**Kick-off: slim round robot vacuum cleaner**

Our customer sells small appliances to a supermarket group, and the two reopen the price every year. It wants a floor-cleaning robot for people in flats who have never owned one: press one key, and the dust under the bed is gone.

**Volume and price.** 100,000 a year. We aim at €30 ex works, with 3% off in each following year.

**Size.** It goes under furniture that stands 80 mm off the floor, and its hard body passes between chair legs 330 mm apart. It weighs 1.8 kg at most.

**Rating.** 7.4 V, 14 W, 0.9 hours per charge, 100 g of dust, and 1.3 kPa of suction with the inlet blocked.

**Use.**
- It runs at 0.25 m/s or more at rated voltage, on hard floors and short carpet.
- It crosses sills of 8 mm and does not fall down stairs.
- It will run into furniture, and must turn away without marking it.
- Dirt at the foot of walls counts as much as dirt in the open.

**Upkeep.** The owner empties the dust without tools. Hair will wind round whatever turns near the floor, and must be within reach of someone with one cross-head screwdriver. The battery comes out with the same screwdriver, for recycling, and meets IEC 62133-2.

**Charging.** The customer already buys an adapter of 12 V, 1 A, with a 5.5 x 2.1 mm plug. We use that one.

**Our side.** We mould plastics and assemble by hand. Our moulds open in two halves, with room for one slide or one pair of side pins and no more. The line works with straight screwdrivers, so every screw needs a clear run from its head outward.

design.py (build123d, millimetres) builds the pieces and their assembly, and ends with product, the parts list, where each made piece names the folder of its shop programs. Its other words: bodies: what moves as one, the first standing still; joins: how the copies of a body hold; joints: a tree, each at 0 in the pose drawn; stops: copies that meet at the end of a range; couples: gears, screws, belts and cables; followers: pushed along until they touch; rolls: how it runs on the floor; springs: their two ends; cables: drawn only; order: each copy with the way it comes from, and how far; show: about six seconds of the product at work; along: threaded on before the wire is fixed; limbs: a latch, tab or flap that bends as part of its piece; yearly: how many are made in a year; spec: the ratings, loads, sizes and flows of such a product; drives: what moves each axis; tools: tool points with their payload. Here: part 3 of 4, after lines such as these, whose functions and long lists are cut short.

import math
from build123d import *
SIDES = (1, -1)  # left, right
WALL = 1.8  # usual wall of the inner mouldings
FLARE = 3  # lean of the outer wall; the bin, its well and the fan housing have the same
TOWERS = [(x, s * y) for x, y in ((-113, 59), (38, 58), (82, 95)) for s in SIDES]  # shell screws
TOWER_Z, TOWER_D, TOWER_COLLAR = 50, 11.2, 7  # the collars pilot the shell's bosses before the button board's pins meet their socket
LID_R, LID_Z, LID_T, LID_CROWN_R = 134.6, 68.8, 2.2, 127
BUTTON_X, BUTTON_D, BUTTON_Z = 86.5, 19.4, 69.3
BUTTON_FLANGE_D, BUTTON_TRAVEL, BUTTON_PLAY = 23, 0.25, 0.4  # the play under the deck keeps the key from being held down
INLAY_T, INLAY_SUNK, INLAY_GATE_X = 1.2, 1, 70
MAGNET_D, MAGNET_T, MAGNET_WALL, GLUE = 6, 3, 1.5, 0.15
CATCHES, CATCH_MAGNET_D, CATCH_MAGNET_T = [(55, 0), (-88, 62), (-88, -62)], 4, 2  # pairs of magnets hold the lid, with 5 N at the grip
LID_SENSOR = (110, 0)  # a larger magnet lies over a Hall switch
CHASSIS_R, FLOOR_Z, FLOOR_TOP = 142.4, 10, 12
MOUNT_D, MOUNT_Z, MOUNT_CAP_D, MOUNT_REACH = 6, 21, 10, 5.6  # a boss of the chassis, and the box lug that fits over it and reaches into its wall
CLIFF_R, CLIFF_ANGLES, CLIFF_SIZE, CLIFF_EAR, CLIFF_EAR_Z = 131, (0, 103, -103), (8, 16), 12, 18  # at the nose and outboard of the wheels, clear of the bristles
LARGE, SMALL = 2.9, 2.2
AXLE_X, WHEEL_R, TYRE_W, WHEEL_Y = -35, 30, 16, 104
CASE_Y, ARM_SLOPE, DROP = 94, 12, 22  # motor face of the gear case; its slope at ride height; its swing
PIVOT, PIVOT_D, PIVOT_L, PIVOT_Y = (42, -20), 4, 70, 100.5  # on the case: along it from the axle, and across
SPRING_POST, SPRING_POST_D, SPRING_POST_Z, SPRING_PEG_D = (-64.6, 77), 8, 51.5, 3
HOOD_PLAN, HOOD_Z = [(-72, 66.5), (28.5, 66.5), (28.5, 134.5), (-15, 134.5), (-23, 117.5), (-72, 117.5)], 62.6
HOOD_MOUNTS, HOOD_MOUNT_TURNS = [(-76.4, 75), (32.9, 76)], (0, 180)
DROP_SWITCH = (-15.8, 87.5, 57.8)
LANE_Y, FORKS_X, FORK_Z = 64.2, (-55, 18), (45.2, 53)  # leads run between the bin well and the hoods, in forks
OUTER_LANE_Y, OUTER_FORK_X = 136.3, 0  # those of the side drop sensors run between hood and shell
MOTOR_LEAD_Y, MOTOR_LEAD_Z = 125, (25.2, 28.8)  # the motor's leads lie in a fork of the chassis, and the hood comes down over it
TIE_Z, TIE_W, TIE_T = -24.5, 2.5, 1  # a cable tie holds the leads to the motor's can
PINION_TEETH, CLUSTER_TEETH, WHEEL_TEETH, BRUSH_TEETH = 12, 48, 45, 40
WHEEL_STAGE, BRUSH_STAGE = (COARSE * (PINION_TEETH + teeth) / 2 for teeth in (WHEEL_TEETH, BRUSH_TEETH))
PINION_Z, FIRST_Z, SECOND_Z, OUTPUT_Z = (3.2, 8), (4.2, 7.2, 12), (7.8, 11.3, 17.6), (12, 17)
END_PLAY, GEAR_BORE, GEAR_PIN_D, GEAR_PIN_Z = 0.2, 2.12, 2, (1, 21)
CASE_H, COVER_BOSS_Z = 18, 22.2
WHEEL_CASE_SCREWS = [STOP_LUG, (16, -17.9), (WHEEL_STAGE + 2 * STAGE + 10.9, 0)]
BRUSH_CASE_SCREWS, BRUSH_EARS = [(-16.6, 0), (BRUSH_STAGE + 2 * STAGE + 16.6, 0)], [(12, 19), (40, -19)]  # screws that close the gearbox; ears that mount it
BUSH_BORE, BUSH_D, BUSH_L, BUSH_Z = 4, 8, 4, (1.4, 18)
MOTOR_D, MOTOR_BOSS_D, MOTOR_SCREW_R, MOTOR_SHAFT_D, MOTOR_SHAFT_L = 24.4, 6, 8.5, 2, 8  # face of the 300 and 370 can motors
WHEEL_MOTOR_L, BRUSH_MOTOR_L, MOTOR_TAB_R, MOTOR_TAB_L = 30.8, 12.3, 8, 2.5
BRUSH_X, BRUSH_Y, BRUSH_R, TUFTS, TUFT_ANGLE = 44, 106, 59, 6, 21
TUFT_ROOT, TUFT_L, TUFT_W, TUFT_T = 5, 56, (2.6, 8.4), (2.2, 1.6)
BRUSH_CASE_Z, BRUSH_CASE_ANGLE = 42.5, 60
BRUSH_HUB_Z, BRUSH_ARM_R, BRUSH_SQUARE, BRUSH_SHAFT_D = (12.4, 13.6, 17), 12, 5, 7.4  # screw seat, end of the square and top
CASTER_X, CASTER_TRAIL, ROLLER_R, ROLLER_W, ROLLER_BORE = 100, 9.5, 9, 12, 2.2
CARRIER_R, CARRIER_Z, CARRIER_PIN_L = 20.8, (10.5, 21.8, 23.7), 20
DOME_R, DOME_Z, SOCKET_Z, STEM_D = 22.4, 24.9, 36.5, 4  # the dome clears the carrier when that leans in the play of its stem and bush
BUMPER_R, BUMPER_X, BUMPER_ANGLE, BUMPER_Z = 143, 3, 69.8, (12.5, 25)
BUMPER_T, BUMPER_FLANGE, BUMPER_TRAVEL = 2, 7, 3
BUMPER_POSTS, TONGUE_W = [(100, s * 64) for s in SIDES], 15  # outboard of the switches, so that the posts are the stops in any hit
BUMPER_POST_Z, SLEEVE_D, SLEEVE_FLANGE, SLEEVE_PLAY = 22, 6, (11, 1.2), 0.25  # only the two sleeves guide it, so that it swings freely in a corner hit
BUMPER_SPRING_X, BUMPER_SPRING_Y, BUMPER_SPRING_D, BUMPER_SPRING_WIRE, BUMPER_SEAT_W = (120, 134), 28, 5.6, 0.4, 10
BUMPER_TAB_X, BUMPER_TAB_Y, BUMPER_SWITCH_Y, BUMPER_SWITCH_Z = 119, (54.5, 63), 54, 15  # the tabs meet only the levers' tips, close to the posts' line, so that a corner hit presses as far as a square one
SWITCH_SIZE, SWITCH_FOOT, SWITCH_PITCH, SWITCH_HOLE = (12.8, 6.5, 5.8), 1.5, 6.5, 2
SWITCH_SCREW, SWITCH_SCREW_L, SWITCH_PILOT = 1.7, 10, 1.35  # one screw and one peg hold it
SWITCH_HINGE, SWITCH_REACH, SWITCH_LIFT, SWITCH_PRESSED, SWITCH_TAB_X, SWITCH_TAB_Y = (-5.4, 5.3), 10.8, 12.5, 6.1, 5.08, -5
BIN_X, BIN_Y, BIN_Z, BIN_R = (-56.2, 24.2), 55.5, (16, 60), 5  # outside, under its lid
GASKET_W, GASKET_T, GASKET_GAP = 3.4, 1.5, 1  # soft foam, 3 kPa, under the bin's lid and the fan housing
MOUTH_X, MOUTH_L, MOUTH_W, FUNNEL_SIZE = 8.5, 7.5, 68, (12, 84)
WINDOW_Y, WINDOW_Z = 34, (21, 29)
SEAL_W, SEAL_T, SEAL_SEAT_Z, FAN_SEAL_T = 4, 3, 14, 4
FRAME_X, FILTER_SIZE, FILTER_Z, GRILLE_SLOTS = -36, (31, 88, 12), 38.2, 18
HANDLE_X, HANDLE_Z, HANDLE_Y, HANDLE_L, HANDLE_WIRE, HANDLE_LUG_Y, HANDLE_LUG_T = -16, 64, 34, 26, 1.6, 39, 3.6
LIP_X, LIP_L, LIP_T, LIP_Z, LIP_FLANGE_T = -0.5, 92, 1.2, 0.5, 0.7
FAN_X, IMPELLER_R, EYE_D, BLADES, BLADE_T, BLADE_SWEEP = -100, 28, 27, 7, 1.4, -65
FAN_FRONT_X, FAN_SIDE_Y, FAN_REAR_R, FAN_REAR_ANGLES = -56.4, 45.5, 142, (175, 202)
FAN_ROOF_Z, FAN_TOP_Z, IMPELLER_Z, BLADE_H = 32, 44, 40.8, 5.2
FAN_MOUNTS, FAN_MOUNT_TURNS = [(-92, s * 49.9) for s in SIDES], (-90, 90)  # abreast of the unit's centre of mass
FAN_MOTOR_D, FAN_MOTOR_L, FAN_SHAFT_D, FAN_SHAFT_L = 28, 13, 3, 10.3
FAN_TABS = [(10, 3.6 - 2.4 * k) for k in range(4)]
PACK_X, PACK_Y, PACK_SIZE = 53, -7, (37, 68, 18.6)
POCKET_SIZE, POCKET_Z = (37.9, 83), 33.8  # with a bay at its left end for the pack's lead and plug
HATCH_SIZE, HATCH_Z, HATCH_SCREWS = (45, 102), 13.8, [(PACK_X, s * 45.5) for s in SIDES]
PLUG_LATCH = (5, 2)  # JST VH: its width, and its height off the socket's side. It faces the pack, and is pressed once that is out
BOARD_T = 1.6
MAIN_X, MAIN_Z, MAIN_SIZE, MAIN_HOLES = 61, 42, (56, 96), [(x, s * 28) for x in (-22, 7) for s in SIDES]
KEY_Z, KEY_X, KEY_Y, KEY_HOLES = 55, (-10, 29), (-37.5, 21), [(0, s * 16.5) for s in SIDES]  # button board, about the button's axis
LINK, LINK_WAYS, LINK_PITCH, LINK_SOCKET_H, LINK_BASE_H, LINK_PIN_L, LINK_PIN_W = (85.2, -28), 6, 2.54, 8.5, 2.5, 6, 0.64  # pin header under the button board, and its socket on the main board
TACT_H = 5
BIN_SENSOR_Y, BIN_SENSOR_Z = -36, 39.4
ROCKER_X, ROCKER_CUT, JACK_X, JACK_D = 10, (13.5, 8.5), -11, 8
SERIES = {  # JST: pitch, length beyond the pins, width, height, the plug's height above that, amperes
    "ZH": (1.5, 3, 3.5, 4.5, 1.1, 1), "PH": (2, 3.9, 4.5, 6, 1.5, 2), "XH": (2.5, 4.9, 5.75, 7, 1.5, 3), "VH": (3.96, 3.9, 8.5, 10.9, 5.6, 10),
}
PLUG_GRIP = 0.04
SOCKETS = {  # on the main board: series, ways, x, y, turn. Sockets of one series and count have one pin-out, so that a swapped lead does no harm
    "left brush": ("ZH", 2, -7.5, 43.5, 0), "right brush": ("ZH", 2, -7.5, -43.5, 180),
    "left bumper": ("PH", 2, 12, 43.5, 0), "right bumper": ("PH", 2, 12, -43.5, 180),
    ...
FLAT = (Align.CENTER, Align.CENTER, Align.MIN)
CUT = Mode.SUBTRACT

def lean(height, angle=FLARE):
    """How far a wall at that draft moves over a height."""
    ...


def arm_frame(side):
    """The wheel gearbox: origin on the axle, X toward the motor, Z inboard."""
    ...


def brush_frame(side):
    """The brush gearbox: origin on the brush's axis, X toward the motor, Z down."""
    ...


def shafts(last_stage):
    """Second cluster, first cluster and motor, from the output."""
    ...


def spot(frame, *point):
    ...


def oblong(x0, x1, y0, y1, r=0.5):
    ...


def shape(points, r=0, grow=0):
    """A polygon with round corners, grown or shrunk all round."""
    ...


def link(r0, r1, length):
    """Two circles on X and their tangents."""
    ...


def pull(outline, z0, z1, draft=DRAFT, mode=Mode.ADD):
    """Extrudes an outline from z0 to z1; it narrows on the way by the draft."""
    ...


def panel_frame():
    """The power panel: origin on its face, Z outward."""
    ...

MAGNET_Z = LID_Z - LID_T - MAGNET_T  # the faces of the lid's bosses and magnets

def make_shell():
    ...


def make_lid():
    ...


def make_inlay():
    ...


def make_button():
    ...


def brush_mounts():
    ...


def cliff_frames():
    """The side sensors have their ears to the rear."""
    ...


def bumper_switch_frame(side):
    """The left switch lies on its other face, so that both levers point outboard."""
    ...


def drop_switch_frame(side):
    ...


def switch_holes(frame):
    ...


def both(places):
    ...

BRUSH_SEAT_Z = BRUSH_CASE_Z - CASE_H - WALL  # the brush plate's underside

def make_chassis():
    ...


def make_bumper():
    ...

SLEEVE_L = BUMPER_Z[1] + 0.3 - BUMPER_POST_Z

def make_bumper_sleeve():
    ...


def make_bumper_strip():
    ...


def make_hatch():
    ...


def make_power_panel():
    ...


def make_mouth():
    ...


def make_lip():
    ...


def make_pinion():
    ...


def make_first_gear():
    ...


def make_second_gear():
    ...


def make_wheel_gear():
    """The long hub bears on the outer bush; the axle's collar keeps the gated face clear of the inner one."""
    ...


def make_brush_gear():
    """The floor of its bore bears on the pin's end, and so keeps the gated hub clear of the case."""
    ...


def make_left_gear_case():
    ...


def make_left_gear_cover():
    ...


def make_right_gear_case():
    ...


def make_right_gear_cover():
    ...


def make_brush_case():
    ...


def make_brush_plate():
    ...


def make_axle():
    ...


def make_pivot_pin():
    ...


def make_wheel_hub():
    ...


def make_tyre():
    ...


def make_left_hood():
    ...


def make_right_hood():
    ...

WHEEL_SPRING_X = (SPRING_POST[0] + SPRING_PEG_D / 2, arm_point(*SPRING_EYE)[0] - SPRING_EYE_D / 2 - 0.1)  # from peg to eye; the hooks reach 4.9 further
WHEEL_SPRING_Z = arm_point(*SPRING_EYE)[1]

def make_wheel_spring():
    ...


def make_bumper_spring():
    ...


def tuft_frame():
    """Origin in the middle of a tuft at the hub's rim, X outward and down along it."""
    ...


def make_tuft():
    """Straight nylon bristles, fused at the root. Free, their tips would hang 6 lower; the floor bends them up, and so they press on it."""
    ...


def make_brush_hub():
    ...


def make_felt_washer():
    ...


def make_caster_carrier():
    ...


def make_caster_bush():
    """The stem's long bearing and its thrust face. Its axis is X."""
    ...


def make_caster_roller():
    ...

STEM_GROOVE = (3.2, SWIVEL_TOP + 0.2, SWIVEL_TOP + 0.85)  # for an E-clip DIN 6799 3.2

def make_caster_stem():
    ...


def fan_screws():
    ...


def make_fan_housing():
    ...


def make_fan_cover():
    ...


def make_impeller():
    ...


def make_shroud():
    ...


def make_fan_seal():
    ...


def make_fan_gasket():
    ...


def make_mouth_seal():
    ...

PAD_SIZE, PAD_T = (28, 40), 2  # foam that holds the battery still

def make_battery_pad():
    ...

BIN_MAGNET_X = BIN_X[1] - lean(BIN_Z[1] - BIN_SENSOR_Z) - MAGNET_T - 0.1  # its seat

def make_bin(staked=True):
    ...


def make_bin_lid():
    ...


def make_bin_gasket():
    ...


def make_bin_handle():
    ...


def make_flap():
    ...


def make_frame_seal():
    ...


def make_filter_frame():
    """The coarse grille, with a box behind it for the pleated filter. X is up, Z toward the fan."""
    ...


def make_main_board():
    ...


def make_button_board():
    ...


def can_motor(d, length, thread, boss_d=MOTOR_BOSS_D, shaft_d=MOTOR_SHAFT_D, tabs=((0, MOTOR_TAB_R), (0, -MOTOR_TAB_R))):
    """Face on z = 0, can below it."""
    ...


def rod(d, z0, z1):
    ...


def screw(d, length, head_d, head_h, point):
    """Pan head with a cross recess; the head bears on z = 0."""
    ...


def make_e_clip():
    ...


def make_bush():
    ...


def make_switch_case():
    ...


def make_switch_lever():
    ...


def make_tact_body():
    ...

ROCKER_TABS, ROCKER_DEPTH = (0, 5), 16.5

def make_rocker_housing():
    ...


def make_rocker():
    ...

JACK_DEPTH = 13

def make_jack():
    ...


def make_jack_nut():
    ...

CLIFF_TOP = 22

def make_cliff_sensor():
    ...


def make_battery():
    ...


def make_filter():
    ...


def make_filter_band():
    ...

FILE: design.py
def make_cable_tie():
    """Drawn tight round the motor's can and, on +X, its two leads."""
    r = MOTOR_D / 2
    with BuildPart() as tie:
        pull(link(r + TIE_T, 1.7 + TIE_T, r - 0.2), -TIE_W / 2, TIE_W / 2, 0)
        pull(oblong(-2.2, 2.2, r + 0.2, r + 4), -2.2, 2.2, 0)
        pull(link(r, 1.7, r - 0.2), -TIE_W / 2, TIE_W / 2, 0, CUT)
    return tie.part


def socket_size(series, ways):
    pitch, ends, wide, high = SERIES[series][:4]
    return (ways - 1) * pitch + ends, wide, high


def make_socket(series, ways):
    long, wide, high = socket_size(series, ways)
    with BuildPart() as socket:
        Box(long, wide, high, align=FLAT)  # without its pins
        with Locations((0, 0, 1.5)):
            Box(long - 1, wide - 1, high, align=FLAT, mode=CUT)
            with Locations((0, -wide / 2)):
                Box(1.2, 2, high, align=FLAT, mode=CUT)  # keyway
    return socket.part


def make_plug(series, ways):
    long, wide, high = socket_size(series, ways)
    with BuildPart() as plug:
        with Locations((0, 0, 1.5)):
            Box(long - 1 + PLUG_GRIP, wide - 1 + PLUG_GRIP, high - 1.5, align=FLAT)
            with Locations((0, 0.5 - wide / 2)):
                Box(1, 1, high - 1.5, align=FLAT)  # key
        with Locations((0, 0, high)):
            Box(long, wide - 1, SERIES[series][4], align=FLAT)
        if series == "VH":  # the latch, without its hook
            root, side, back, top = wide / 2 - 0.5, wide / 2 + 0.1, wide / 2 + PLUG_LATCH[1], high + SERIES[series][4]
            latch = [(root, high + 0.5), (side, high + 0.5), (side, high / 2), (back, high / 2), (back, top), (root, top)]
            extrude(Plane.YZ * shape(latch), PLUG_LATCH[0] / 2, both=True)
    return plug.part


def link_pins(wide, z0, z1, mode=Mode.ADD):
    with Locations((0, 0, z0)), GridLocations(1, LINK_PITCH, 1, LINK_WAYS):
        Box(wide, wide, z1 - z0, align=FLAT, mode=mode)


def make_link_socket():
    with BuildPart() as socket:  # wide mouths, and contacts that grip the pins; without its tails
        Box(LINK_PITCH, LINK_WAYS * LINK_PITCH, LINK_SOCKET_H, align=FLAT)
        link_pins(LINK_PIN_W - PLUG_GRIP, 1.5, LINK_SOCKET_H, CUT)
        link_pins(1, LINK_SOCKET_H - 2, LINK_SOCKET_H, CUT)
    return socket.part


def make_link_header():
    with BuildPart() as header:  # without its tails
        Box(LINK_PITCH, LINK_WAYS * LINK_PITCH, LINK_BASE_H, align=FLAT)
        link_pins(LINK_PIN_W, LINK_BASE_H, LINK_BASE_H + LINK_PIN_L)
    return header.part


def socket_frame(name):
    _, _, x, y, turn = SOCKETS[name]
    face = Pos(0, 0, MAIN_Z) * Rot(0, 180, 0) if name == "battery" else Pos(0, 0, MAIN_Z + BOARD_T)
    return Pos(MAIN_X + x, y) * face * Rot(0, 0, turn)


def sockets_of(series, ways):
    return [name for name, socket in SOCKETS.items() if socket[:2] == (series, ways)]


# Assembly

def copies(name, count=1, first=1):
    return [f"{name}-{k}" for k in range(first, first + count)]


def own(name, count, side):
    """The copies that belong to the left (0) or right (1) of a pair of units."""
    return copies(name, count, 1 + side * count)


def at(point, z):
    return Pos(*point, z)


def brush_star(side):
    return Pos(BRUSH_X, side * BRUSH_Y) * Rot(0, 0, -side * BRUSH_CASE_ANGLE - TUFT_ANGLE)


def motor_frame(frame, last_stage):
    return frame * at(shafts(last_stage)[2], 0)


UPSIDE_DOWN, ALONG_X, ALONG_Y = Rot(180, 0, 0), Rot(0, 90, 0), Rot(-90, 0, 0)
ARMS, BRUSHES = [arm_frame(s) for s in SIDES], [brush_frame(s) for s in SIDES]
GEARBOXES = [(frame, WHEEL_STAGE) for frame in ARMS] + [(frame, BRUSH_STAGE) for frame in BRUSHES]
SWITCHES = [drop_switch_frame(s) for s in SIDES] + [bumper_switch_frame(s) for s in SIDES]
FAN_MOTOR = Pos(FAN_X, 0, FAN_TOP_Z + WALL) * UPSIDE_DOWN
IMPELLER = Pos(FAN_X, 0, IMPELLER_Z) * UPSIDE_DOWN
FAN_SEAL = Pos(FAN_FRONT_X - lean(sum(WINDOW_Z) / 2 - FLOOR_TOP) + 0.02, 0, sum(WINDOW_Z) / 2) * Rot(0, 90 - FLARE, 0)
FILTER = Pos(FRAME_X, 0, FILTER_Z) * Rot(0, -90, 0)
KEY = Pos(BUTTON_X, 0, KEY_Z)
BUMPER_SPRING_Z = FLOOR_TOP + BUMPER_SPRING_D / 2 + 0.1
ROCKER, JACK = panel_frame() * Pos(ROCKER_X, 0), panel_frame() * Pos(JACK_X, 0)

if __name__ == "__main__":
    large_screw, small_screw, short_screw = screw(LARGE, 9.5, 5.5, 2.4, 2.3), screw(SMALL, 9.5, 4.2, 1.8, 1.8), screw(SMALL, 6.5, 4.2, 1.8, 1.8)
    m3_screw, m2_screw, switch_screw = screw(3, 4, 5.6, 2.4, 0.4), screw(2, 4, 4, 1.6, 0.3), screw(SWITCH_SCREW, SWITCH_SCREW_L, 3.2, 1.4, 1.4)
    wheel_motor, brush_motor, motor_shaft = can_motor(MOTOR_D, WHEEL_MOTOR_L, 3), can_motor(MOTOR_D, BRUSH_MOTOR_L, 2), rod(MOTOR_SHAFT_D, -5.9, MOTOR_SHAFT_L)
    pinion, first_gear, second_gear, wheel_gear, brush_gear = make_pinion(), make_first_gear(), make_second_gear(), make_wheel_gear(), make_brush_gear()
    gear_pin, pivot_pin, magnet, bush = rod(GEAR_PIN_D, 0, GEAR_PIN_Z[1] - GEAR_PIN_Z[0]), make_pivot_pin(), rod(MAGNET_D, 0, MAGNET_T), make_bush()
    axle, wheel_hub, tyre, wheel_spring, bumper_spring = make_axle(), make_wheel_hub(), make_tyre(), make_wheel_spring(), make_bumper_spring()
    brush_case, brush_plate, brush_hub, tuft, felt_washer = make_brush_case(), make_brush_plate(), make_brush_hub(), make_tuft(), make_felt_washer()
    cable_tie, catch_magnet, long_screw = make_cable_tie(), rod(CATCH_MAGNET_D, 0, CATCH_MAGNET_T), screw(LARGE, 13, 5.5, 2.4, 2.3)
    switch_case, switch_lever, cliff_sensor, bumper_sleeve = make_switch_case(), make_switch_lever(), make_cliff_sensor(), make_bumper_sleeve()
    sockets, plugs = ({socket[:2]: make(*socket[:2]) for socket in SOCKETS.values()} for make in (make_socket, make_plug))
    assembly = Compound(children=[
        make_chassis(),  # Chassis-1
        make_shell(),  # Shell-1
        make_lid(),  # Lid-1
        Pos(BUTTON_X, 0, LID_Z - INLAY_SUNK) * make_inlay(),  # Inlay-1
        Pos(BUTTON_X, 0) * make_button(),  # Button-1
        *[at(p, MAGNET_Z) * catch_magnet for p in CATCHES],  # Lid magnet
        at(LID_SENSOR, MAGNET_Z) * magnet,  # Sensor magnet-1
        *[at(p, MAGNET_Z - 0.2 - CATCH_MAGNET_T) * catch_magnet for p in CATCHES],  # Deck magnet
        *[at(p, TOWER_Z - 2) * UPSIDE_DOWN * large_screw for p in TOWERS],  # Shell screw
        make_bumper(),  # Bumper-1
        Pos(BUMPER_X, 0) * make_bumper_strip(),  # Bumper strip-1
        *[Pos(BUMPER_SPRING_X[0], s * BUMPER_SPRING_Y, BUMPER_SPRING_Z) * ALONG_X * bumper_spring for s in SIDES],  # Bumper spring
        *[at(p, BUMPER_POST_Z) * bumper_sleeve for p in BUMPER_POSTS],  # Bumper sleeve
        *[at(p, BUMPER_POST_Z + SLEEVE_L + SLEEVE_FLANGE[1]) * long_screw for p in BUMPER_POSTS],  # Bumper screw
        *[frame * switch_case for frame in SWITCHES],  # Microswitch
        *[frame * switch_lever for frame in SWITCHES],  # Microswitch lever
        *[at(p, DROP_SWITCH[2] - SWITCH_SIZE[2]) * UPSIDE_DOWN * switch_screw for p in both(switch_holes(SWITCHES[0])[1:])],  # Switch screw
        *[at(switch_holes(frame)[1], BUMPER_SWITCH_Z + SWITCH_SIZE[2]) * switch_screw for frame in SWITCHES[2:]],  # Switch screw
        ARMS[0] * make_left_gear_case(),  # Left gear case-1
        ARMS[1] * make_right_gear_case(),  # Right gear case-1
        ARMS[0] * make_left_gear_cover(),  # Left gear cover-1
        ARMS[1] * make_right_gear_cover(),  # Right gear cover-1
        *[frame * Pos(u, s * v, CASE_H + WALL) * small_screw for s, frame in zip(SIDES, ARMS) for u, v in WHEEL_CASE_SCREWS],  # Gear cover screw
        *[motor_frame(frame, WHEEL_STAGE) * wheel_motor for frame in ARMS],  # Wheel motor
        *[motor_frame(frame, WHEEL_STAGE) * motor_shaft for frame in ARMS],  # Wheel motor shaft
        *[motor_frame(frame, WHEEL_STAGE) * Pos(0, s * MOTOR_SCREW_R, WALL) * m3_screw for frame in ARMS for s in SIDES],  # Wheel motor screw
        *[motor_frame(frame, WHEEL_STAGE) * Pos(0, 0, TIE_Z) * Rot(0, 0, -s * 90) * Rot(90 + s * 90, 0, 0) * cable_tie for s, frame in zip(SIDES, ARMS)],  # Cable tie
        *[motor_frame(frame, stage) * pinion for frame, stage in GEARBOXES],  # Pinion
        *[frame * at(shafts(stage)[1], 0) * first_gear for frame, stage in GEARBOXES],  # First gear
        *[frame * at(shafts(stage)[0], 0) * second_gear for frame, stage in GEARBOXES],  # Second gear
        *[frame * at(p, GEAR_PIN_Z[0]) * gear_pin for frame, stage in GEARBOXES for p in shafts(stage)[:2]],  # Gear pin
        *[frame * Pos(0, 0, GEAR_PIN_Z[0]) * gear_pin for frame in BRUSHES],  # Gear pin
        *[frame * wheel_gear for frame in ARMS],  # Wheel gear
        *[frame * Pos(0, 0, z) * bush for frame in ARMS for z in BUSH_Z],  # Axle bush
        *[frame * axle for frame in ARMS],  # Axle
        *[frame * Pos(0, 0, CASE_Y - WHEEL_Y) * wheel_hub for frame in ARMS],  # Wheel hub
        *[frame * Pos(0, 0, CASE_Y - WHEEL_Y) * tyre for frame in ARMS],  # Tyre
        *[frame * Pos(PIVOT[0], s * PIVOT[1], CASE_Y - PIVOT_Y - PIVOT_L / 2) * pivot_pin for s, frame in zip(SIDES, ARMS)],  # Pivot pin
        *[Pos(WHEEL_SPRING_X[0], s * SPRING_POST[1], WHEEL_SPRING_Z) * ALONG_X * wheel_spring for s in SIDES],  # Wheel spring
        make_left_hood(),  # Left hood-1
        make_right_hood(),  # Right hood-1
        *[at(p, MOUNT_Z + 2) * large_screw for p in both(HOOD_MOUNTS)],  # Hood screw
        *[frame * brush_case for frame in BRUSHES],  # Brush case
        *[frame * brush_plate for frame in BRUSHES],  # Brush plate
        *[frame * at(p, CASE_H + WALL) * small_screw for frame in BRUSHES for p in BRUSH_CASE_SCREWS],  # Brush plate screw
        *[at(p, BRUSH_SEAT_Z + WALL) * small_screw for p in brush_mounts()],  # Brush drive screw
        *[motor_frame(frame, BRUSH_STAGE) * brush_motor for frame in BRUSHES],  # Brush motor
        *[motor_frame(frame, BRUSH_STAGE) * motor_shaft for frame in BRUSHES],  # Brush motor shaft
        *[motor_frame(frame, BRUSH_STAGE) * Pos(0, s * MOTOR_SCREW_R, WALL) * m2_screw for frame in BRUSHES for s in SIDES],  # Brush motor screw
        *[frame * brush_gear for frame in BRUSHES],  # Brush gear
        *[Pos(BRUSH_X, s * BRUSH_Y, BRUSH_HUB_Z[2] + 0.1) * felt_washer for s in SIDES],  # Felt washer
        *[brush_star(s) * brush_hub for s in SIDES],  # Brush hub
        *[brush_star(s) * Rot(0, 0, 360 * k / TUFTS) * tuft for s in SIDES for k in range(TUFTS)],  # Bristle tuft
        *[Pos(BRUSH_X, s * BRUSH_Y, BRUSH_HUB_Z[0]) * UPSIDE_DOWN * short_screw for s in SIDES],  # Brush screw
        Pos(CASTER_X, 0) * make_caster_carrier(),  # Caster carrier-1
        Pos(CASTER_X, 0) * make_caster_stem(),  # Caster stem-1
        Pos(CASTER_X, 0) * Rot(0, -90, 0) * make_caster_bush(),  # Caster bush-1
        Pos(CASTER_X, 0, STEM_GROOVE[1] + 0.025) * make_e_clip(),  # Caster clip-1
        Pos(CASTER_X - CASTER_TRAIL, 0, ROLLER_R) * ALONG_Y * make_caster_roller(),  # Caster roller-1
        Pos(CASTER_X - CASTER_TRAIL, -CARRIER_PIN_L / 2, ROLLER_R) * ALONG_Y * rod(GEAR_PIN_D, 0, CARRIER_PIN_L),  # Caster pin-1
        make_fan_housing(),  # Fan housing-1
        make_fan_cover(),  # Fan cover-1
        FAN_MOTOR * can_motor(FAN_MOTOR_D, FAN_MOTOR_L, 2, MOTOR_BOSS_D + 2, FAN_SHAFT_D, FAN_TABS),  # Fan motor-1
        FAN_MOTOR * rod(FAN_SHAFT_D, -5.9, FAN_SHAFT_L),  # Fan motor shaft-1

        *[FAN_MOTOR * Pos(0, s * MOTOR_SCREW_R, WALL) * m2_screw for s in SIDES],  # Fan motor screw
        IMPELLER * make_impeller(),  # Impeller-1
        IMPELLER * make_shroud(),  # Impeller shroud-1
        *[at(p, FAN_TOP_Z + WALL) * small_screw for p in fan_screws()],  # Fan cover screw
        *[at(p, MOUNT_Z + 2) * large_screw for p in FAN_MOUNTS],  # Fan mounting screw
        FAN_SEAL * make_fan_seal(),  # Fan seal-1
        Pos(0, 0, FLOOR_TOP) * make_fan_gasket(),  # Fan gasket-1
        make_mouth(),  # Suction mouth-1
        Pos(LIP_X, 0) * make_lip(),  # Mouth lip-1
        Pos(MOUTH_X, 0, SEAL_SEAT_Z) * make_mouth_seal(),  # Mouth seal-1
        make_bin(),  # Dust bin-1
        make_bin_lid(),  # Bin lid-1
        Pos(0, 0, BIN_Z[1] - GASKET_T) * make_bin_gasket(),  # Bin gasket-1
        Pos(HANDLE_X, 0, HANDLE_Z) * make_bin_handle(),  # Bin handle-1
        make_flap(),  # Inlet flap-1
        Pos(BIN_MAGNET_X + 0.03, BIN_SENSOR_Y, BIN_SENSOR_Z) * Rot(0, 90 + FLARE, 0) * magnet,  # Bin magnet-1
        FILTER * make_filter_frame(),  # Filter frame-1
        FILTER * make_frame_seal(),  # Frame seal-1
        FILTER * Pos(0, 0, 0.1) * make_filter(),  # Filter-1
        FILTER * Pos(0, 0, 0.1) * make_filter_band(),  # Filter band-1
        Pos(PACK_X, PACK_Y, HATCH_Z) * make_battery(),  # Battery-1
        Pos(PACK_X, PACK_Y, POCKET_Z - PAD_T) * make_battery_pad(),  # Battery pad-1
        Pos(PACK_X, 0, HATCH_Z) * make_hatch(),  # Battery hatch-1
        *[at(p, HATCH_Z - WALL) * UPSIDE_DOWN * short_screw for p in HATCH_SCREWS],  # Hatch screw
        *[frame * cliff_sensor for frame in cliff_frames()],  # Drop sensor
        *[frame * Pos(0, CLIFF_EAR, CLIFF_EAR_Z + BOARD_T) * short_screw for frame in cliff_frames()],  # Drop sensor screw
        panel_frame() * make_power_panel(),  # Power panel-1
        ROCKER * make_rocker_housing(),  # Main switch-1
        ROCKER * make_rocker(),  # Main switch rocker-1
        JACK * make_jack(),  # Charging jack-1
        JACK * Pos(0, 0, -6) * make_jack_nut(),  # Jack nut-1
        Pos(MAIN_X, 0, MAIN_Z) * make_main_board(),  # Main board-1
        *[Pos(MAIN_X + x, y, MAIN_Z + BOARD_T) * short_screw for x, y in MAIN_HOLES],  # Main board screw
        *[socket_frame(name) * sockets["ZH", 2] for name in sockets_of("ZH", 2)],  # Socket ZH2
        *[socket_frame(name) * sockets["PH", 2] for name in sockets_of("PH", 2)],  # Socket PH2
        *[socket_frame(name) * sockets["PH", 3] for name in sockets_of("PH", 3)],  # Socket PH3
        socket_frame("power") * sockets["PH", 4],  # Socket PH4-1
        *[socket_frame(name) * sockets["XH", 2] for name in sockets_of("XH", 2)],  # Socket XH2
        socket_frame("fan") * sockets["XH", 4],  # Socket XH4-1
        socket_frame("battery") * sockets["VH", 3],  # Socket VH3-1
        *[socket_frame(name) * plugs["ZH", 2] for name in sockets_of("ZH", 2)],  # Plug ZH2
        *[socket_frame(name) * plugs["PH", 2] for name in sockets_of("PH", 2)],  # Plug PH2
        *[socket_frame(name) * plugs["PH", 3] for name in sockets_of("PH", 3)],  # Plug PH3
        socket_frame("power") * plugs["PH", 4],  # Plug PH4-1
        *[socket_frame(name) * plugs["XH", 2] for name in sockets_of("XH", 2)],  # Plug XH2
        socket_frame("fan") * plugs["XH", 4],  # Plug XH4-1
        socket_frame("battery") * plugs["VH", 3],  # Plug VH3-1
        at(LINK, MAIN_Z + BOARD_T) * make_link_socket(),  # Link socket-1
        at(LINK, KEY_Z) * UPSIDE_DOWN * make_link_header(),  # Link header-1
        KEY * make_button_board(),  # Button board-1
        KEY * Pos(0, 0, BOARD_T) * make_tact_body(),  # Start switch-1
        KEY * Pos(0, 0, BOARD_T) * rod(3.5, 2.7, TACT_H),  # Start switch plunger-1
        *[KEY * at(p, 0) * UPSIDE_DOWN * short_screw for p in KEY_HOLES],  # Button board screw
    ])


# Supply and leads
# Battery rail: pack 7.4 V, 2 A running -> battery lead (20 AWG, VH plug, 10 A) -> 5 A time-lag fuse -> power MOSFET, 6.7 A -> motor rail.
# The MOSFET's gate runs through the main switch by the power lead, so the switch cuts every drive. The start key turns the rail on, and the controller holds it on;
# when a run ends it lets go, and the pack then feeds only the sleeping charger, some 20 microamperes.
# All drives stalled and the fan starting draw 5.2 A; the controller reads the shunts of wheels and brushes, and stops a stalled drive within a second.
# Logic rail: 3.3 V, 0.1 A, from a regulator that the motor rail or the adapter feeds, so that the lamps show the charge with the switch off.
# Charging: 12 V 1 A adapter -> jack -> power lead -> LTC4002 step-down charger, 0.83 A, with the pack's thermistor; the pack is full within the charger's 3 h timer.
# Wheel motors: one DRV8847 bridge each, limited to 0.8 A, by the wheel leads. Each drop switch has a lead and plug of its own, and comes off with its hood.
# Brush motors: one MOSFET and shunt each, 0.5 A at stall, by the brush leads (26 AWG, ZH plugs, 1 A, which fit no switch's socket); the right motor has its leads crossed, so that both brushes sweep inward.
# Fan: its own driver, 1.2 A running and 2.4 A at most, with PWM and speed signal, by the fan lead (XH plug, 3 A).
# Bumper switches and drop sensors: inputs of the controller, by their own leads; a MOSFET pulses the sensors' diodes.
# Start key, two lamps and the lid's Hall switch: the pin header that enters the main board's socket as the shell goes on.
# The bin's magnet switch and the sounder sit on the main board. The wheels have no encoders and no brakes: the robot steers by bumper and drop sensors,
# and finds itself stuck by the wheels' shunts, since a slipping tyre takes 0.11 N m and a rolling one under 0.03.

FINE_WIRE, THIN, THICK, LEAD_BEND = 1, 1.1, 1.5, 4.6  # 26, 24 and 20 AWG wire; radius of its bends
LANE_Z = 57  # height of the leads over the board


def lead(colour, d, corners, moving=None, fixed=0):
    """One wire round its corners. With a moving body, only the first corners (so many as fixed says) stay with the chassis."""
    points = [Vector(p) for p in corners]
    ways = [(b - a).normalized() for a, b in zip(points, points[1:])]
    reach = [0, *(LEAD_BEND * math.tan(math.radians(a.get_angle(b)) / 2) for a, b in zip(ways, ways[1:])), 0]
    through = []
    for k, way in enumerate(ways):
        room = min(1, 0.96 * (points[k + 1] - points[k]).length / (reach[k] + reach[k + 1]))
        for index, point in ((k, points[k] + way * reach[k] * room), (k + 1, points[k + 1] - way * reach[k + 1] * room)):
            through.append([moving if moving and index >= fixed else "chassis", list(point), list(way)])
    return {"d": d, "finish": f"{colour} plastic", "through": through}


def from_plug(name, k, z):
    """Out of one way of a plug, and on to a height."""
    series, ways = SOCKETS[name][:2]
    x, y, top = spot(socket_frame(name), (k - (ways - 1) / 2) * SERIES[series][0], 0, sum(SERIES[series][3:5]))
    return [(x, y, top), (x, y, z)]


def down_to(point, z):
    return [(*point[:2], z), point]


def switch_tab(frame, k, back=0):
    return spot(frame, (k - 1) * SWITCH_TAB_X, SWITCH_TAB_Y - back, SWITCH_SIZE[2] / 2)


cables = []
for n, (side, hand) in enumerate(zip(SIDES, ("left", "right"))):
    for k, colour in enumerate(("red", "black")):
        z, way = LANE_Z + 2 + 1.3 * k, k if side > 0 else 1 - k
        motor, beside, end = motor_frame(ARMS[n], WHEEL_STAGE), SIDES[k] * 0.6, -WHEEL_MOTOR_L - MOTOR_TAB_L - THIN / 2
        on_can = [spot(motor, beside, -side * (MOTOR_D / 2 + 0.6), along) for along in (TIE_Z + 7.5 - 1.2 * k, end - 0.9 * k)]
        low, outside, inside = MOTOR_LEAD_Z[0] + 0.7 + 1.2 * k, HOOD_PLAN[1][0] + 5.2 - 1.2 * k, HOOD_PLAN[1][0] - 5 + 0.6 * k
        loop = [(outside, side * MOTOR_LEAD_Y, z), (outside, side * MOTOR_LEAD_Y, low), (inside, side * MOTOR_LEAD_Y, low), (inside, on_can[0][1], low)]  # slack for the suspension's travel, by its pivot
        cables.append(lead(colour, THIN, [*from_plug(f"{hand} wheel", way, z), (46.5, side * 62, z), (46.5, side * 100, z), *loop, *on_can, spot(motor, beside, side * SIDES[k] * MOTOR_TAB_R, end)],
                           f"{hand} suspension", 8))
        tab = spot(motor_frame(BRUSHES[n], BRUSH_STAGE), 0, side * SIDES[k] * MOTOR_TAB_R, -BRUSH_MOTOR_L - MOTOR_TAB_L + 0.5)
        cables.append(lead(("green", "blue")[k], FINE_WIRE, [*from_plug(f"{hand} brush", k, tab[2]), tab]))
        z, low, x, tab = 60.9 - 1.2 * k, FORK_Z[1] - 1 - 1.2 * k, DROP_SWITCH[0] - 14.5, switch_tab(SWITCHES[n], k)
        cables.append(lead(("orange", "brown")[k], THIN, [*from_plug(f"{hand} drop", k, LANE_Z), (31, side * 52, low + 2), (26, side * LANE_Y, low), (x + 30, side * LANE_Y, low), (x + 12, side * LANE_Y, z),
                                                          (x, side * LANE_Y, z), (x, tab[1] - side * 6, z), switch_tab(SWITCHES[n], k, 7), tab]))
        cables.append(lead(("yellow", "black")[k], THIN, [*from_plug(f"{hand} bumper", k, LANE_Z), (80, side * (50 + 1.3 * k), LANE_Z), *down_to(switch_tab(SWITCHES[n + 2], k, 9), LANE_Z), switch_tab(SWITCHES[n + 2], k)]))
for frame, name, side in zip(cliff_frames(), ("front cliff", "left cliff", "right cliff"), (0, *SIDES)):
    for k, colour in enumerate(("red", "purple", "black")):
        z, low, top = LANE_Z + 1.6 + 1.3 * k, 46 + 1.2 * k, spot(frame, 0, 2 * (k - 1), CLIFF_TOP)
        lane = [(50, side * 62, z), (50, side * 106, z), (37, side * 131, z), (24, side * OUTER_LANE_Y, low), (OUTER_FORK_X - 16, side * OUTER_LANE_Y, low), *down_to(top, low)]
        cables.append(lead(colour, THIN, [*from_plug(name, k, z), *(lane if side else [(120, SOCKETS[name][3], z), *down_to(top, z)])]))
for k, colour in enumerate(("red", "black", "blue", "yellow")):
    z, low, tab = LANE_Z + 1.3 * k, 46 + 1.2 * k, spot(FAN_MOTOR, FAN_TABS[k][0] + 1.2, FAN_TABS[k][1], -FAN_MOTOR_L - 1.5)
    cables.append(lead(colour, THIN, [*from_plug("fan", k, z), (31, -36, z), (31, -52, low), (26, -LANE_Y, low), (-64, -LANE_Y, low), (-70, -40, low + 3), (-74 + 1.5 * k, tab[1], tab[2]), tab]))
PANEL_TABS = [(ROCKER, x, ROCKER_DEPTH) for x in ROCKER_TABS] + [(JACK, s * 2.2, JACK_DEPTH) for s in SIDES]
for k, (colour, (frame, x, depth)) in enumerate(zip(("red", "brown", "orange", "black"), PANEL_TABS)):
    z, low = LANE_Z + 1.3 * k, 46 + 1.2 * k
    cables.append(lead(colour, THIN, [*from_plug("power", k, z), (31, 36, z), (31, 52, low), (26, LANE_Y, low), (-79, LANE_Y, low), *down_to(spot(frame, x, 0, -depth - 6), low), spot(frame, x, 0, -depth)]))
for k, colour in enumerate(("red", "white", "black")):  # a loop in the bay: the pack comes out before it is unplugged
    plug, x, z = from_plug("battery", 2 - k, HATCH_Z + 1.4 + 1.7 * k), PACK_X - 15 + 1.7 * k, HATCH_Z + 15
    cables.append(lead(colour, THICK, [*plug, (x, *plug[1][1:]), (x, plug[1][1], z), (x, PACK_Y + PACK_SIZE[1] / 2, z)]))


# The product

def made(name, material, finish, **more):
    return name, {"folder": name.lower().replace(" ", "_"), "material": material, "finish": finish, **more}


def bought(name, what, finish=None, material=None, grams=None, **more):
    return name, {"bought": what, **{key: value for key, value in (("finish", finish), ("material", material), ("grams", grams)) if value}, **more}


def motor_threads(d, pitch):
    return [{"male": False, "d": d, "pitch": pitch, "from": [0, s * MOTOR_SCREW_R, 0], "to": [0, s * MOTOR_SCREW_R, -3]} for s in SIDES]


def connector(kind, name):
    series, ways = SOCKETS[name][:2]
    return f"{kind} {series}{ways}-{sockets_of(series, ways).index(name) + 1}"


def put(names, way, travel, **more):
    return {"put": [names] if isinstance(names, str) else names, "from": list(way), "travel": travel, **more}


def hinge(name, on, point, axis, **more):
    return {"name": name, "type": "hinge", "on": on, "moves": name, "at": list(point), "axis": list(axis), **more}


def slide(name, on, point, axis, travel, **more):
    return {"name": name, "type": "slide", "on": on, "moves": name, "at": list(point), "axis": list(axis), "range": [0, travel], **more}


def way_of(frame, *direction):
    return tuple(Vector(spot(frame, *direction)) - frame.position)


UP, DOWN, AHEAD, BEHIND, LEFT = (0, 0, 1), (0, 0, -1), (1, 0, 0), (-1, 0, 0), (0, 1, 0)
WHITE, BLACK, NATURAL = "#f3f3f1 plastic", "black plastic", "#ece6d2 plastic"
WHEEL_MOTOR, BRUSH_MOTOR = "brushed DC motor 370, 7.4 V, 6100 rpm, stall 18 mN m at 1.8 A, knurled shaft", "small brushed DC motor 300, 7.4 V, 7200 rpm, stall 4.5 mN m at 0.5 A, knurled shaft"
FAN_DRIVE = "brushless fan motor 28 x 13 with driver, PWM input and speed output, 7.4 V 9 W, 15000 rpm, knurled shaft"
MICROSWITCH, TACT = "subminiature microswitch with lever, 13 x 6, 3 A", "tactile switch 6 x 6 x 5, surface mount, 1.6 N"
MAIN_SWITCH, FILTER_UNIT = "miniature snap-in rocker switch KCD11, 1-pole, 3 A", "pleated air filter H10, 88 x 31 x 12, with foam band"

pieces = dict([
    made("Chassis", "ABS", BLACK), made("Shell", "ABS", WHITE), made("Lid", "ABS", WHITE), made("Inlay", "ABS", "#ff9018 plastic"),
    made("Button", "PC", BLACK),  # smoked, so that the lamps show through
    made("Bumper", "ABS", WHITE), made("Bumper strip", "rubber NR", "black rubber"), made("Bumper spring", "stainless steel 304", "stainless steel"), made("Bumper sleeve", "acetal (POM)", NATURAL),
    *[made(f"{hand} {part}", "ABS", BLACK) for hand in ("Left", "Right") for part in ("gear case", "gear cover", "hood")],
    made("Pinion", "acetal (POM)", NATURAL), made("First gear", "PA6", NATURAL), made("Second gear", "acetal (POM)", NATURAL), made("Wheel gear", "PA6", NATURAL), made("Brush gear", "PA6", NATURAL),
    *[made(name, "stainless steel 304", "stainless steel") for name in ("Axle", "Pivot pin")],
    made("Wheel hub", "ABS", BLACK), made("Tyre", "rubber NR", "#4a4a4c rubber"), made("Wheel spring", "stainless steel 304", "stainless steel"),
    made("Brush case", "ABS", BLACK), made("Brush plate", "acetal (POM)", BLACK), made("Brush hub", "PP", BLACK), made("Felt washer", "felt", "grey felt"),
    made("Caster carrier", "ABS", BLACK), made("Caster roller", "acetal (POM)", NATURAL), made("Caster bush", "acetal (POM)", NATURAL), made("Caster stem", "stainless steel 304", "stainless steel"),
    made("Fan housing", "ABS", "grey plastic"), made("Fan cover", "ABS", "grey plastic"), made("Impeller", "ABS", NATURAL), made("Impeller shroud", "ABS", NATURAL),
    *[made(name, "foam", "dark grey foam") for name in ("Fan seal", "Fan gasket", "Mouth seal", "Bin gasket", "Battery pad")],
    made("Suction mouth", "ABS", BLACK), made("Mouth lip", "TPE", "grey rubber"), made("Battery hatch", "ABS", BLACK), made("Power panel", "ABS", BLACK),
    made("Bin handle", "stainless spring steel 301", "stainless steel"), made("Dust bin", "ABS", "clear", set=True), made("Bin lid", "ABS", "clear"),  # the clear grade, MABS
    made("Inlet flap", "silicone", "light grey rubber"), made("Filter frame", "PP", "grey plastic"), made("Frame seal", "TPE", "dark grey rubber"),
    made("Main board", "FR4", "green"), made("Button board", "FR4", "green"),
    bought("Wheel motor", WHEEL_MOTOR, "zinc steel", "steel", 50, threads=motor_threads(3, 0.5)), bought("Wheel motor shaft", WHEEL_MOTOR, "steel", "steel", 0.35),
    bought("Brush motor", BRUSH_MOTOR, "zinc steel", "steel", 21.6, threads=motor_threads(2, 0.4)), bought("Brush motor shaft", BRUSH_MOTOR, "steel", "steel", 0.35),
    bought("Fan motor", FAN_DRIVE, "zinc steel", "steel", 32, threads=motor_threads(2, 0.4)), bought("Fan motor shaft", FAN_DRIVE, "steel", "steel", 0.9),
    bought("Battery", "lithium-ion battery pack, 2 x 18650, 7.4 V 2.0 Ah, with protection board and thermistor", "blue plastic", "lithium-ion cells", 96),
    bought("Microswitch", MICROSWITCH, BLACK, "pbt", 0.5), bought("Microswitch lever", MICROSWITCH, "stainless steel", "stainless steel 301", 0.1),
    bought("Start switch", TACT, BLACK, "pa6", 0.25), bought("Start switch plunger", TACT, "grey plastic", "pom", 0.04),
    bought("Main switch", MAIN_SWITCH, BLACK, "pa66", 1.4), bought("Main switch rocker", MAIN_SWITCH, BLACK, "pa66", 0.5),
    bought("Charging jack", "JACK 5.5x2.1"), bought("Jack nut", "ISO4035 M8x1"),
    bought("Drop sensor", "infrared reflective drop sensor module, 3.3 V 20 mA", BLACK, "pc", 2),
    bought("Filter", FILTER_UNIT, "white paper", "filter paper", 5), bought("Filter band", FILTER_UNIT, "black foam", "foam", 0.1),
    bought("Cable tie", "nylon cable tie 2.5 x 100", NATURAL, "pa66", 0.25, flexible=True),
    bought("Bristle tuft", f"tuft of nylon bristles 0.15 x {TUFT_L}", "#1c1c1c plastic", "PA6", 0.3, flexible=True),
    bought("Axle bush", "sintered bronze bush 4 x 8 x 4", "bronze", "sintered bronze", 1),
    bought("Gear pin", "ISO2338 2x20"), bought("Caster pin", "ISO2338 2x20"), bought("Caster clip", "DIN6799 3.2"),
    *[bought(f"{place} magnet", "MAGNET 4x2") for place in ("Lid", "Deck")], *[bought(f"{place} magnet", "MAGNET 6x3") for place in ("Sensor", "Bin")],
    *[bought(f"{place} screw", "TAPPING 2.9x9.5") for place in ("Shell", "Hood", "Fan mounting")], bought("Bumper screw", "TAPPING 2.9x13"),
    *[bought(f"{place} screw", "TAPPING 2.2x9.5") for place in ("Gear cover", "Brush plate", "Brush drive", "Fan cover")],
    *[bought(f"{place} screw", "TAPPING 2.2x6.5") for place in ("Brush", "Hatch", "Drop sensor", "Main board", "Button board")],
    bought("Switch screw", "TAPPING 1.7x10"),
    bought("Wheel motor screw", "ISO7045 M3x4"), bought("Brush motor screw", "ISO7045 M2x4"), bought("Fan motor screw", "ISO7045 M2x4"),  # each with a locking patch
    *[bought(f"{kind} {series}{ways}", f"JST {series} {part}, {ways} ways, {SERIES[series][5]} A", NATURAL, "pa66", round(0.05 * SERIES[series][0] * ways, 1))
      for kind, part in (("Socket", "board socket"), ("Plug", "crimp plug")) for series, ways, *_ in SOCKETS.values()],
    bought("Link socket", "pin socket 2.54, 6 ways, 8.5 high", BLACK, "pbt", 0.5), bought("Link header", "pin header 2.54, 6 ways", BLACK, "pbt", 0.3),
])

bodies = {
    "chassis": ["Chassis-1"],
    "lid": ["Lid-1", "Inlay-1", *copies("Lid magnet", 3), "Sensor magnet-1"],
    "button": ["Button-1", "Start switch plunger-1"],  # the button only rests on the plunger
    "bumper": ["Bumper-1", "Bumper strip-1"],
    "caster swivel": ["Caster carrier-1", "Caster stem-1", "Caster clip-1", "Caster pin-1"],
    "caster roller": ["Caster roller-1"],
    "fan": ["Fan motor shaft-1", "Impeller-1", "Impeller shroud-1"],
    "bin": ["Dust bin-1", "Bin lid-1", "Bin gasket-1", "Inlet flap-1", "Bin magnet-1", "Filter frame-1", "Frame seal-1", "Filter-1", "Filter band-1"],
    "bin handle": ["Bin handle-1"],
    "main switch": ["Main switch rocker-1"],
}
joints = [
    slide("lid", "chassis", (0, 0, LID_Z), UP, 110, loose=True, holds_by=["Lid magnet-1", "Deck magnet-1"]),
    slide("bin", "chassis", (HANDLE_X, 0, BIN_Z[1]), UP, 56, loose=True, after={"lid": 110}),
    hinge("bin handle", "bin", (HANDLE_X, 0, HANDLE_Z), (0, -1, 0), range=[0, 180], after={"lid": 110}),
    slide("button", "chassis", (BUTTON_X, 0, BUTTON_Z), DOWN, BUTTON_TRAVEL, holds_by=["Start switch plunger-1", "Start switch-1"]),  # the switch's dome returns it
    slide("bumper", "chassis", (BUMPER_POSTS[0][0], 0, BUMPER_Z[1]), BEHIND, BUMPER_TRAVEL),  # struck on one side, it also swings about the other post
    hinge("caster swivel", "chassis", (CASTER_X, 0, DOME_Z), UP),
    hinge("caster roller", "caster swivel", (CASTER_X - CASTER_TRAIL, 0, ROLLER_R), LEFT),
    hinge("fan", "chassis", (FAN_X, 0, IMPELLER_Z), DOWN),
    hinge("main switch", "chassis", spot(ROCKER, 0, 0, 0.75), way_of(ROCKER, 0, 1, 0), range=[0, 22], holds_by=["Main switch rocker-1", "Main switch-1"]),
]
joins = [
    ["Inlay-1", "Lid-1", "glue"], *[[name, "Lid-1", "glue"] for name in (*copies("Lid magnet", 3), "Sensor magnet-1")], *[[name, "Shell-1", "glue"] for name in copies("Deck magnet", 3)],
    ["Suction mouth-1", "Chassis-1", "glue"], ["Bumper strip-1", "Bumper-1", "glue"], ["Caster stem-1", "Caster carrier-1", "press"], ["Caster pin-1", "Caster carrier-1", "snap"], ["Caster bush-1", "Chassis-1", "snap"],
    ["Impeller-1", "Fan motor shaft-1", "press"], ["Impeller shroud-1", "Impeller-1", "weld"],  # ultrasonic
    ["Fan seal-1", "Fan housing-1", "glue"], ["Bin gasket-1", "Bin lid-1", "glue"], *[[name, "Chassis-1", "glue"] for name in ("Fan gasket-1", "Mouth seal-1", "Battery pad-1")],  # self-adhesive foam
    ["Dust bin-1", "Inlet flap-1", "stake"], ["Bin lid-1", "Dust bin-1", "snap"], ["Bin magnet-1", "Dust bin-1", "glue"], ["Frame seal-1", "Filter frame-1", "overmould"],
    ["Main switch-1", "Power panel-1", "snap"], ["Start switch-1", "Button board-1", "solder"], ["Link header-1", "Button board-1", "solder"], ["Link socket-1", "Main board-1", "solder"],
    *[[connector("Socket", name), "Main board-1", "solder"] for name in SOCKETS],
    ["Link header-1", "Link socket-1", "press"], *[[connector("Plug", name), connector("Socket", name), "press"] for name in SOCKETS],
]
stops = [{"joint": "bumper", "at": end, "between": ["Bumper-1", "Bumper sleeve-1"]} for end in (0, BUMPER_TRAVEL)]
stops += [{"joint": "bin handle", "at": end, "between": ["Bin handle-1", "Bin lid-1"]} for end in (0, 180)]
drives = [{"joint": "fan", "by": ["Fan motor-1", "Fan motor shaft-1"], "rated": 0.004, "peak": 0.008, "speed": 90000}]
couples, followers, springs, units = [], [], [], []


def gear_train(name, on, box, axis, output_teeth, output, motor_shaft):
    """Bodies, hinges and meshes from the output back to the motor; box counts the four gearboxes."""
    frame, stage = GEARBOXES[box - 1]
    driven, wheel = name, output
    for part, place, gear, count, more in zip(("second gear", "first gear", "rotor"), shafts(stage), (f"Second gear-{box}", f"First gear-{box}", f"Pinion-{box}"),
                                              (output_teeth, CLUSTER_TEETH, CLUSTER_TEETH), ([], [], [motor_shaft])):
        bodies[f"{name} {part}"] = [gear, *more]
        joints.append(hinge(f"{name} {part}", on, spot(frame, *place, FIRST_Z[1]), axis))
        couples.append({"follows": f"{name} {part}", "drive": driven, "ratio": -count / PINION_TEETH, "between": [gear, wheel]})
        driven, wheel = f"{name} {part}", gear
    joins.append([f"Pinion-{box}", motor_shaft, "press"])


for k, (side, hand) in enumerate(zip(SIDES, ("left", "right"))):
    n, inboard, outboard = k + 1, (0, -side, 0), (0, side, 0)
    case, cover, hood = (f"{hand.title()} {part}-1" for part in ("gear case", "gear cover", "hood"))
    arm, wheel, brush = f"{hand} suspension", f"{hand} wheel", f"{hand} brush"
    wheel_pins, brush_pins, bushes, tufts = own("Gear pin", 2, k), [*own("Gear pin", 2, k + 2), f"Gear pin-{9 + k}"], own("Axle bush", 2, k), own("Bristle tuft", TUFTS, k)
    bodies[arm] = [case, cover, f"Wheel motor-{n}", f"Cable tie-{n}", f"Pivot pin-{n}", *wheel_pins, *bushes, *own("Wheel motor screw", 2, k), *own("Gear cover screw", 3, k)]
    bodies[wheel] = [f"Axle-{n}", f"Wheel gear-{n}", f"Wheel hub-{n}", f"Tyre-{n}"]
    bodies[brush] = [f"Brush gear-{n}", f"Brush hub-{n}", f"Brush screw-{n}", f"Felt washer-{n}", *tufts]
    joints += [hinge(arm, "chassis", spot(ARMS[k], PIVOT[0], side * PIVOT[1], CASE_H / 2), (0, -1, 0), range=[0, DROP], lifted=True),  # it also drops on a sill
               hinge(wheel, arm, (AXLE_X, side * WHEEL_Y, WHEEL_R), LEFT), hinge(brush, "chassis", (BRUSH_X, side * BRUSH_Y, FLOOR_Z), (0, 0, -side))]
    gear_train(wheel, arm, n, LEFT, WHEEL_TEETH, f"Wheel gear-{n}", f"Wheel motor shaft-{n}")
    gear_train(brush, "chassis", n + 2, (0, 0, -side), BRUSH_TEETH, f"Brush gear-{n}", f"Brush motor shaft-{n}")
    drives += [{"joint": wheel, "by": [f"Wheel motor-{n}", f"Wheel motor shaft-{n}"], "rated": 0.08, "peak": 0.25, "speed": 570},  # 60:1; the bridge limits the current
               {"joint": brush, "by": [f"Brush motor-{n}", f"Brush motor shaft-{n}"], "rated": 0.02, "peak": 0.1, "speed": 720}]  # 53:1
    stops += [{"joint": arm, "at": 0, "between": [case, hood]}, {"joint": arm, "at": DROP, "between": [case, "Chassis-1"]}]
    for name, number, presser in ((f"{hand} drop switch", n, case), (f"{hand} bumper switch", n + 2, "Bumper-1")):
        bodies[name] = [f"Microswitch lever-{number}"]
        joints.append(hinge(name, "chassis", spot(SWITCHES[number - 1], *SWITCH_HINGE, SWITCH_SIZE[2] / 2), way_of(SWITCHES[number - 1], *DOWN), range=[0, 10.5]))
        followers.append({"joint": name, "between": [f"Microswitch lever-{number}", presser], "toward": -1})
    bumper_line = (side * BUMPER_SPRING_Y, BUMPER_SPRING_Z)
    springs += [{"copy": f"Wheel spring-{n}", "from": ["chassis", [WHEEL_SPRING_X[0], side * SPRING_POST[1], WHEEL_SPRING_Z]], "to": [arm, [WHEEL_SPRING_X[1], side * SPRING_POST[1], WHEEL_SPRING_Z]]},
                {"copy": f"Bumper spring-{n}", "from": ["chassis", [BUMPER_SPRING_X[0], *bumper_line]], "to": ["bumper", [BUMPER_SPRING_X[1], *bumper_line]]}]
    joins += [*[[name, case, "press"] for name in (*wheel_pins, bushes[0], f"Pivot pin-{n}")], [bushes[1], cover, "press"],
              [f"Wheel gear-{n}", f"Axle-{n}", "press"], [f"Wheel hub-{n}", f"Axle-{n}", "press"], [f"Cable tie-{n}", f"Wheel motor-{n}", "tie"],
              [f"Tyre-{n}", f"Wheel hub-{n}", "snap"],  # stretched over the rim's bead
              *[[name, f"Brush case-{n}", "press"] for name in brush_pins], *[[f"Brush hub-{n}", name, "overmould"] for name in tufts]]
    units += [
        {"group": f"{hand} axle", "steps": [{"put": [f"Wheel gear-{n}"]}, put(f"Axle-{n}", inboard, 35)]},
        {"group": f"{hand} cover", "steps": [{"put": [cover]}, put(bushes[1], outboard, 12)]},
        {"group": f"{hand} tyred wheel", "steps": [{"put": [f"Wheel hub-{n}"]}, put(f"Tyre-{n}", outboard, 20)]},
        {"group": f"{hand} wheel unit", "steps": [
            {"put": [case]}, put([bushes[0], *wheel_pins], inboard, 20), put([f"Wheel motor-{n}", f"Wheel motor shaft-{n}"], outboard, 12), put(own("Wheel motor screw", 2, k), inboard, 22),
            put(f"Pinion-{n}", inboard, 18), put(f"First gear-{n}", inboard, 20), put(f"Second gear-{n}", inboard, 16), put(f"@{hand} axle", inboard, 38), put(f"@{hand} cover", inboard, 12),
            put(own("Gear cover screw", 3, k), inboard, 14), put(f"@{hand} tyred wheel", outboard, 16), put(f"Pivot pin-{n}", inboard, 64), {"put": [f"Cable tie-{n}"], "in_place": "tied"}]},
        {"group": f"{hand} hood unit", "steps": [{"put": [hood]}, put([f"Microswitch-{n}", f"Microswitch lever-{n}"], DOWN, 48), put(f"Switch screw-{n}", DOWN, 52)]},
        {"group": f"{hand} brush drive", "steps": [
            {"put": [f"Brush case-{n}"]}, put(brush_pins, DOWN, 20), put([f"Brush motor-{n}", f"Brush motor shaft-{n}"], UP, 12), put(own("Brush motor screw", 2, k), DOWN, 22),
            put(f"Pinion-{n + 2}", DOWN, 18), put(f"First gear-{n + 2}", DOWN, 20), put(f"Second gear-{n + 2}", DOWN, 16), put(f"Brush gear-{n}", DOWN, 16), put(f"Brush plate-{n}", DOWN, 20),
            put(own("Brush plate screw", 2, k), DOWN, 14)]},
        # the tufts are laid in the hub's mould, and not pushed in afterwards
        {"group": f"{hand} side brush", "steps": [{"put": [f"Brush hub-{n}"]}, *[put(name, way_of(brush_star(side) * Rot(0, 0, 360 * j / TUFTS) * tuft_frame(), *AHEAD), 12) for j, name in enumerate(tufts)]]},
    ]

OUT, IN = way_of(JACK, 0, 0, 1), way_of(JACK, 0, 0, -1)
ON_TOP = [name for name in SOCKETS if name != "battery"]
order = [
    *units,
    {"group": "roller", "steps": [{"put": ["Caster roller-1"]}, put("Caster pin-1", LEFT, 20)]},
    {"group": "caster", "steps": [{"put": ["Caster carrier-1"]}, put("Caster stem-1", DOWN, 44), put("Caster bush-1", UP, 24), put("Caster clip-1", BEHIND, 10), put("@roller", DOWN, 16)]},
    {"group": "fan wheel", "steps": [{"put": ["Impeller-1"]}, put("Impeller shroud-1", DOWN, 6)]},
    {"group": "fan top", "steps": [{"put": ["Fan cover-1"]}, put(["Fan motor-1", "Fan motor shaft-1"], UP, 14), put(copies("Fan motor screw", 2), DOWN, 14), put("@fan wheel", DOWN, 10)]},
    {"group": "fan unit", "steps": [{"put": ["Fan housing-1"]}, put("@fan top", UP, 16), put(copies("Fan cover screw", 4), UP, 26), put("Fan seal-1", AHEAD, 8)]},
    {"group": "mouth", "steps": [{"put": ["Suction mouth-1"]}, put("Mouth lip-1", UP, 12)]},
    {"group": "bumper unit", "steps": [{"put": ["Bumper-1"]}, put("Bumper strip-1", UP, 14)]},
    {"group": "panel", "steps": [{"put": ["Power panel-1"]}, put(["Main switch-1", "Main switch rocker-1"], OUT, 26), put("Charging jack-1", OUT, 22), put("Jack nut-1", IN, 16)]},
    {"group": "controller", "steps": [{"put": ["Main board-1"]}, put([*(connector("Socket", name) for name in ON_TOP), "Link socket-1"], UP, 10), put(connector("Socket", "battery"), DOWN, 10)]},
    {"group": "key", "steps": [{"put": ["Button board-1"]}, put(["Start switch-1", "Start switch plunger-1"], UP, 8), put("Link header-1", DOWN, 8)]},
    {"group": "top", "steps": [{"put": ["Shell-1"]}, put(copies("Deck magnet", 3), UP, 12), put("Button-1", DOWN, 60), put("@key", DOWN, 54), put(copies("Button board screw", 2), DOWN, 52)]},
    {"group": "filter unit", "steps": [{"put": ["Filter frame-1"]}, put("Frame seal-1", AHEAD, 4), put(["Filter-1", "Filter band-1"], BEHIND, 12)]},  # the seal comes on in a second mould
    {"group": "bin top", "steps": [{"put": ["Bin lid-1"]}, put("Bin gasket-1", DOWN, 20), {"put": ["Bin handle-1"], "in_place": "opened"}]},  # the handle is squeezed, and springs into its lugs
    {"group": "bin unit", "steps": [{"put": ["Dust bin-1"]}, put("Bin magnet-1", AHEAD, 8), put("Inlet flap-1", UP, 20), put("@filter unit", UP, 46), put("@bin top", UP, 20)]},
    {"group": "lid unit", "steps": [{"put": ["Lid-1"]}, put("Inlay-1", UP, 5), put([*copies("Lid magnet", 3), "Sensor magnet-1"], DOWN, 6)]},
    {"put": ["Chassis-1"]},
    put("@caster", DOWN, 38),
    put(copies("Drop sensor", 3), UP, 45), put(copies("Drop sensor screw", 3), UP, 45),
    *[put([f"Microswitch-{n}", f"Microswitch lever-{n}"], UP, 45) for n in (3, 4)], put(copies("Switch screw", 2, 3), UP, 48),
    put("@mouth", DOWN, 10), put("Mouth seal-1", UP, 48),
    put("@left brush drive", UP, 55), put("@right brush drive", UP, 55), put(copies("Brush drive screw", 4), UP, 48),
    put("Fan gasket-1", UP, 50), put("@fan unit", UP, 50), put(copies("Fan mounting screw", 2), UP, 50),
    put("@left wheel unit", UP, 62), put("@right wheel unit", UP, 62),
    put(copies("Wheel spring", 2), UP, 14),  # hooked into the gear case's eye, then stretched over the post
    put("@left hood unit", UP, 52), put("@right hood unit", UP, 52), put(copies("Hood screw", 4), UP, 52),
    put(copies("Bumper spring", 2), UP, 50), put("@bumper unit", AHEAD, 100),  # it slides in over the posts, and its seats squeeze the springs
    put(copies("Bumper sleeve", 2), UP, 42), put(copies("Bumper screw", 2), UP, 50),
    put("@panel", UP, 52), put("@controller", UP, 24), put(copies("Main board screw", 4), UP, 26),
    put("Battery pad-1", DOWN, 28), put(connector("Plug", "battery"), DOWN, 34), put("Battery-1", DOWN, 28), put("Battery hatch-1", DOWN, 10), put(copies("Hatch screw", 2), DOWN, 14),
    put([connector("Plug", name) for name in ON_TOP], UP, 20),
    put("@top", UP, 56), put(copies("Shell screw", 6), DOWN, 52),
    put(copies("Felt washer", 2), DOWN, 12), put("@left side brush", DOWN, 12), put("@right side brush", DOWN, 12), put(copies("Brush screw", 2), DOWN, 14),
    put("@bin unit", UP, 58), put("@lid unit", UP, 10),
]
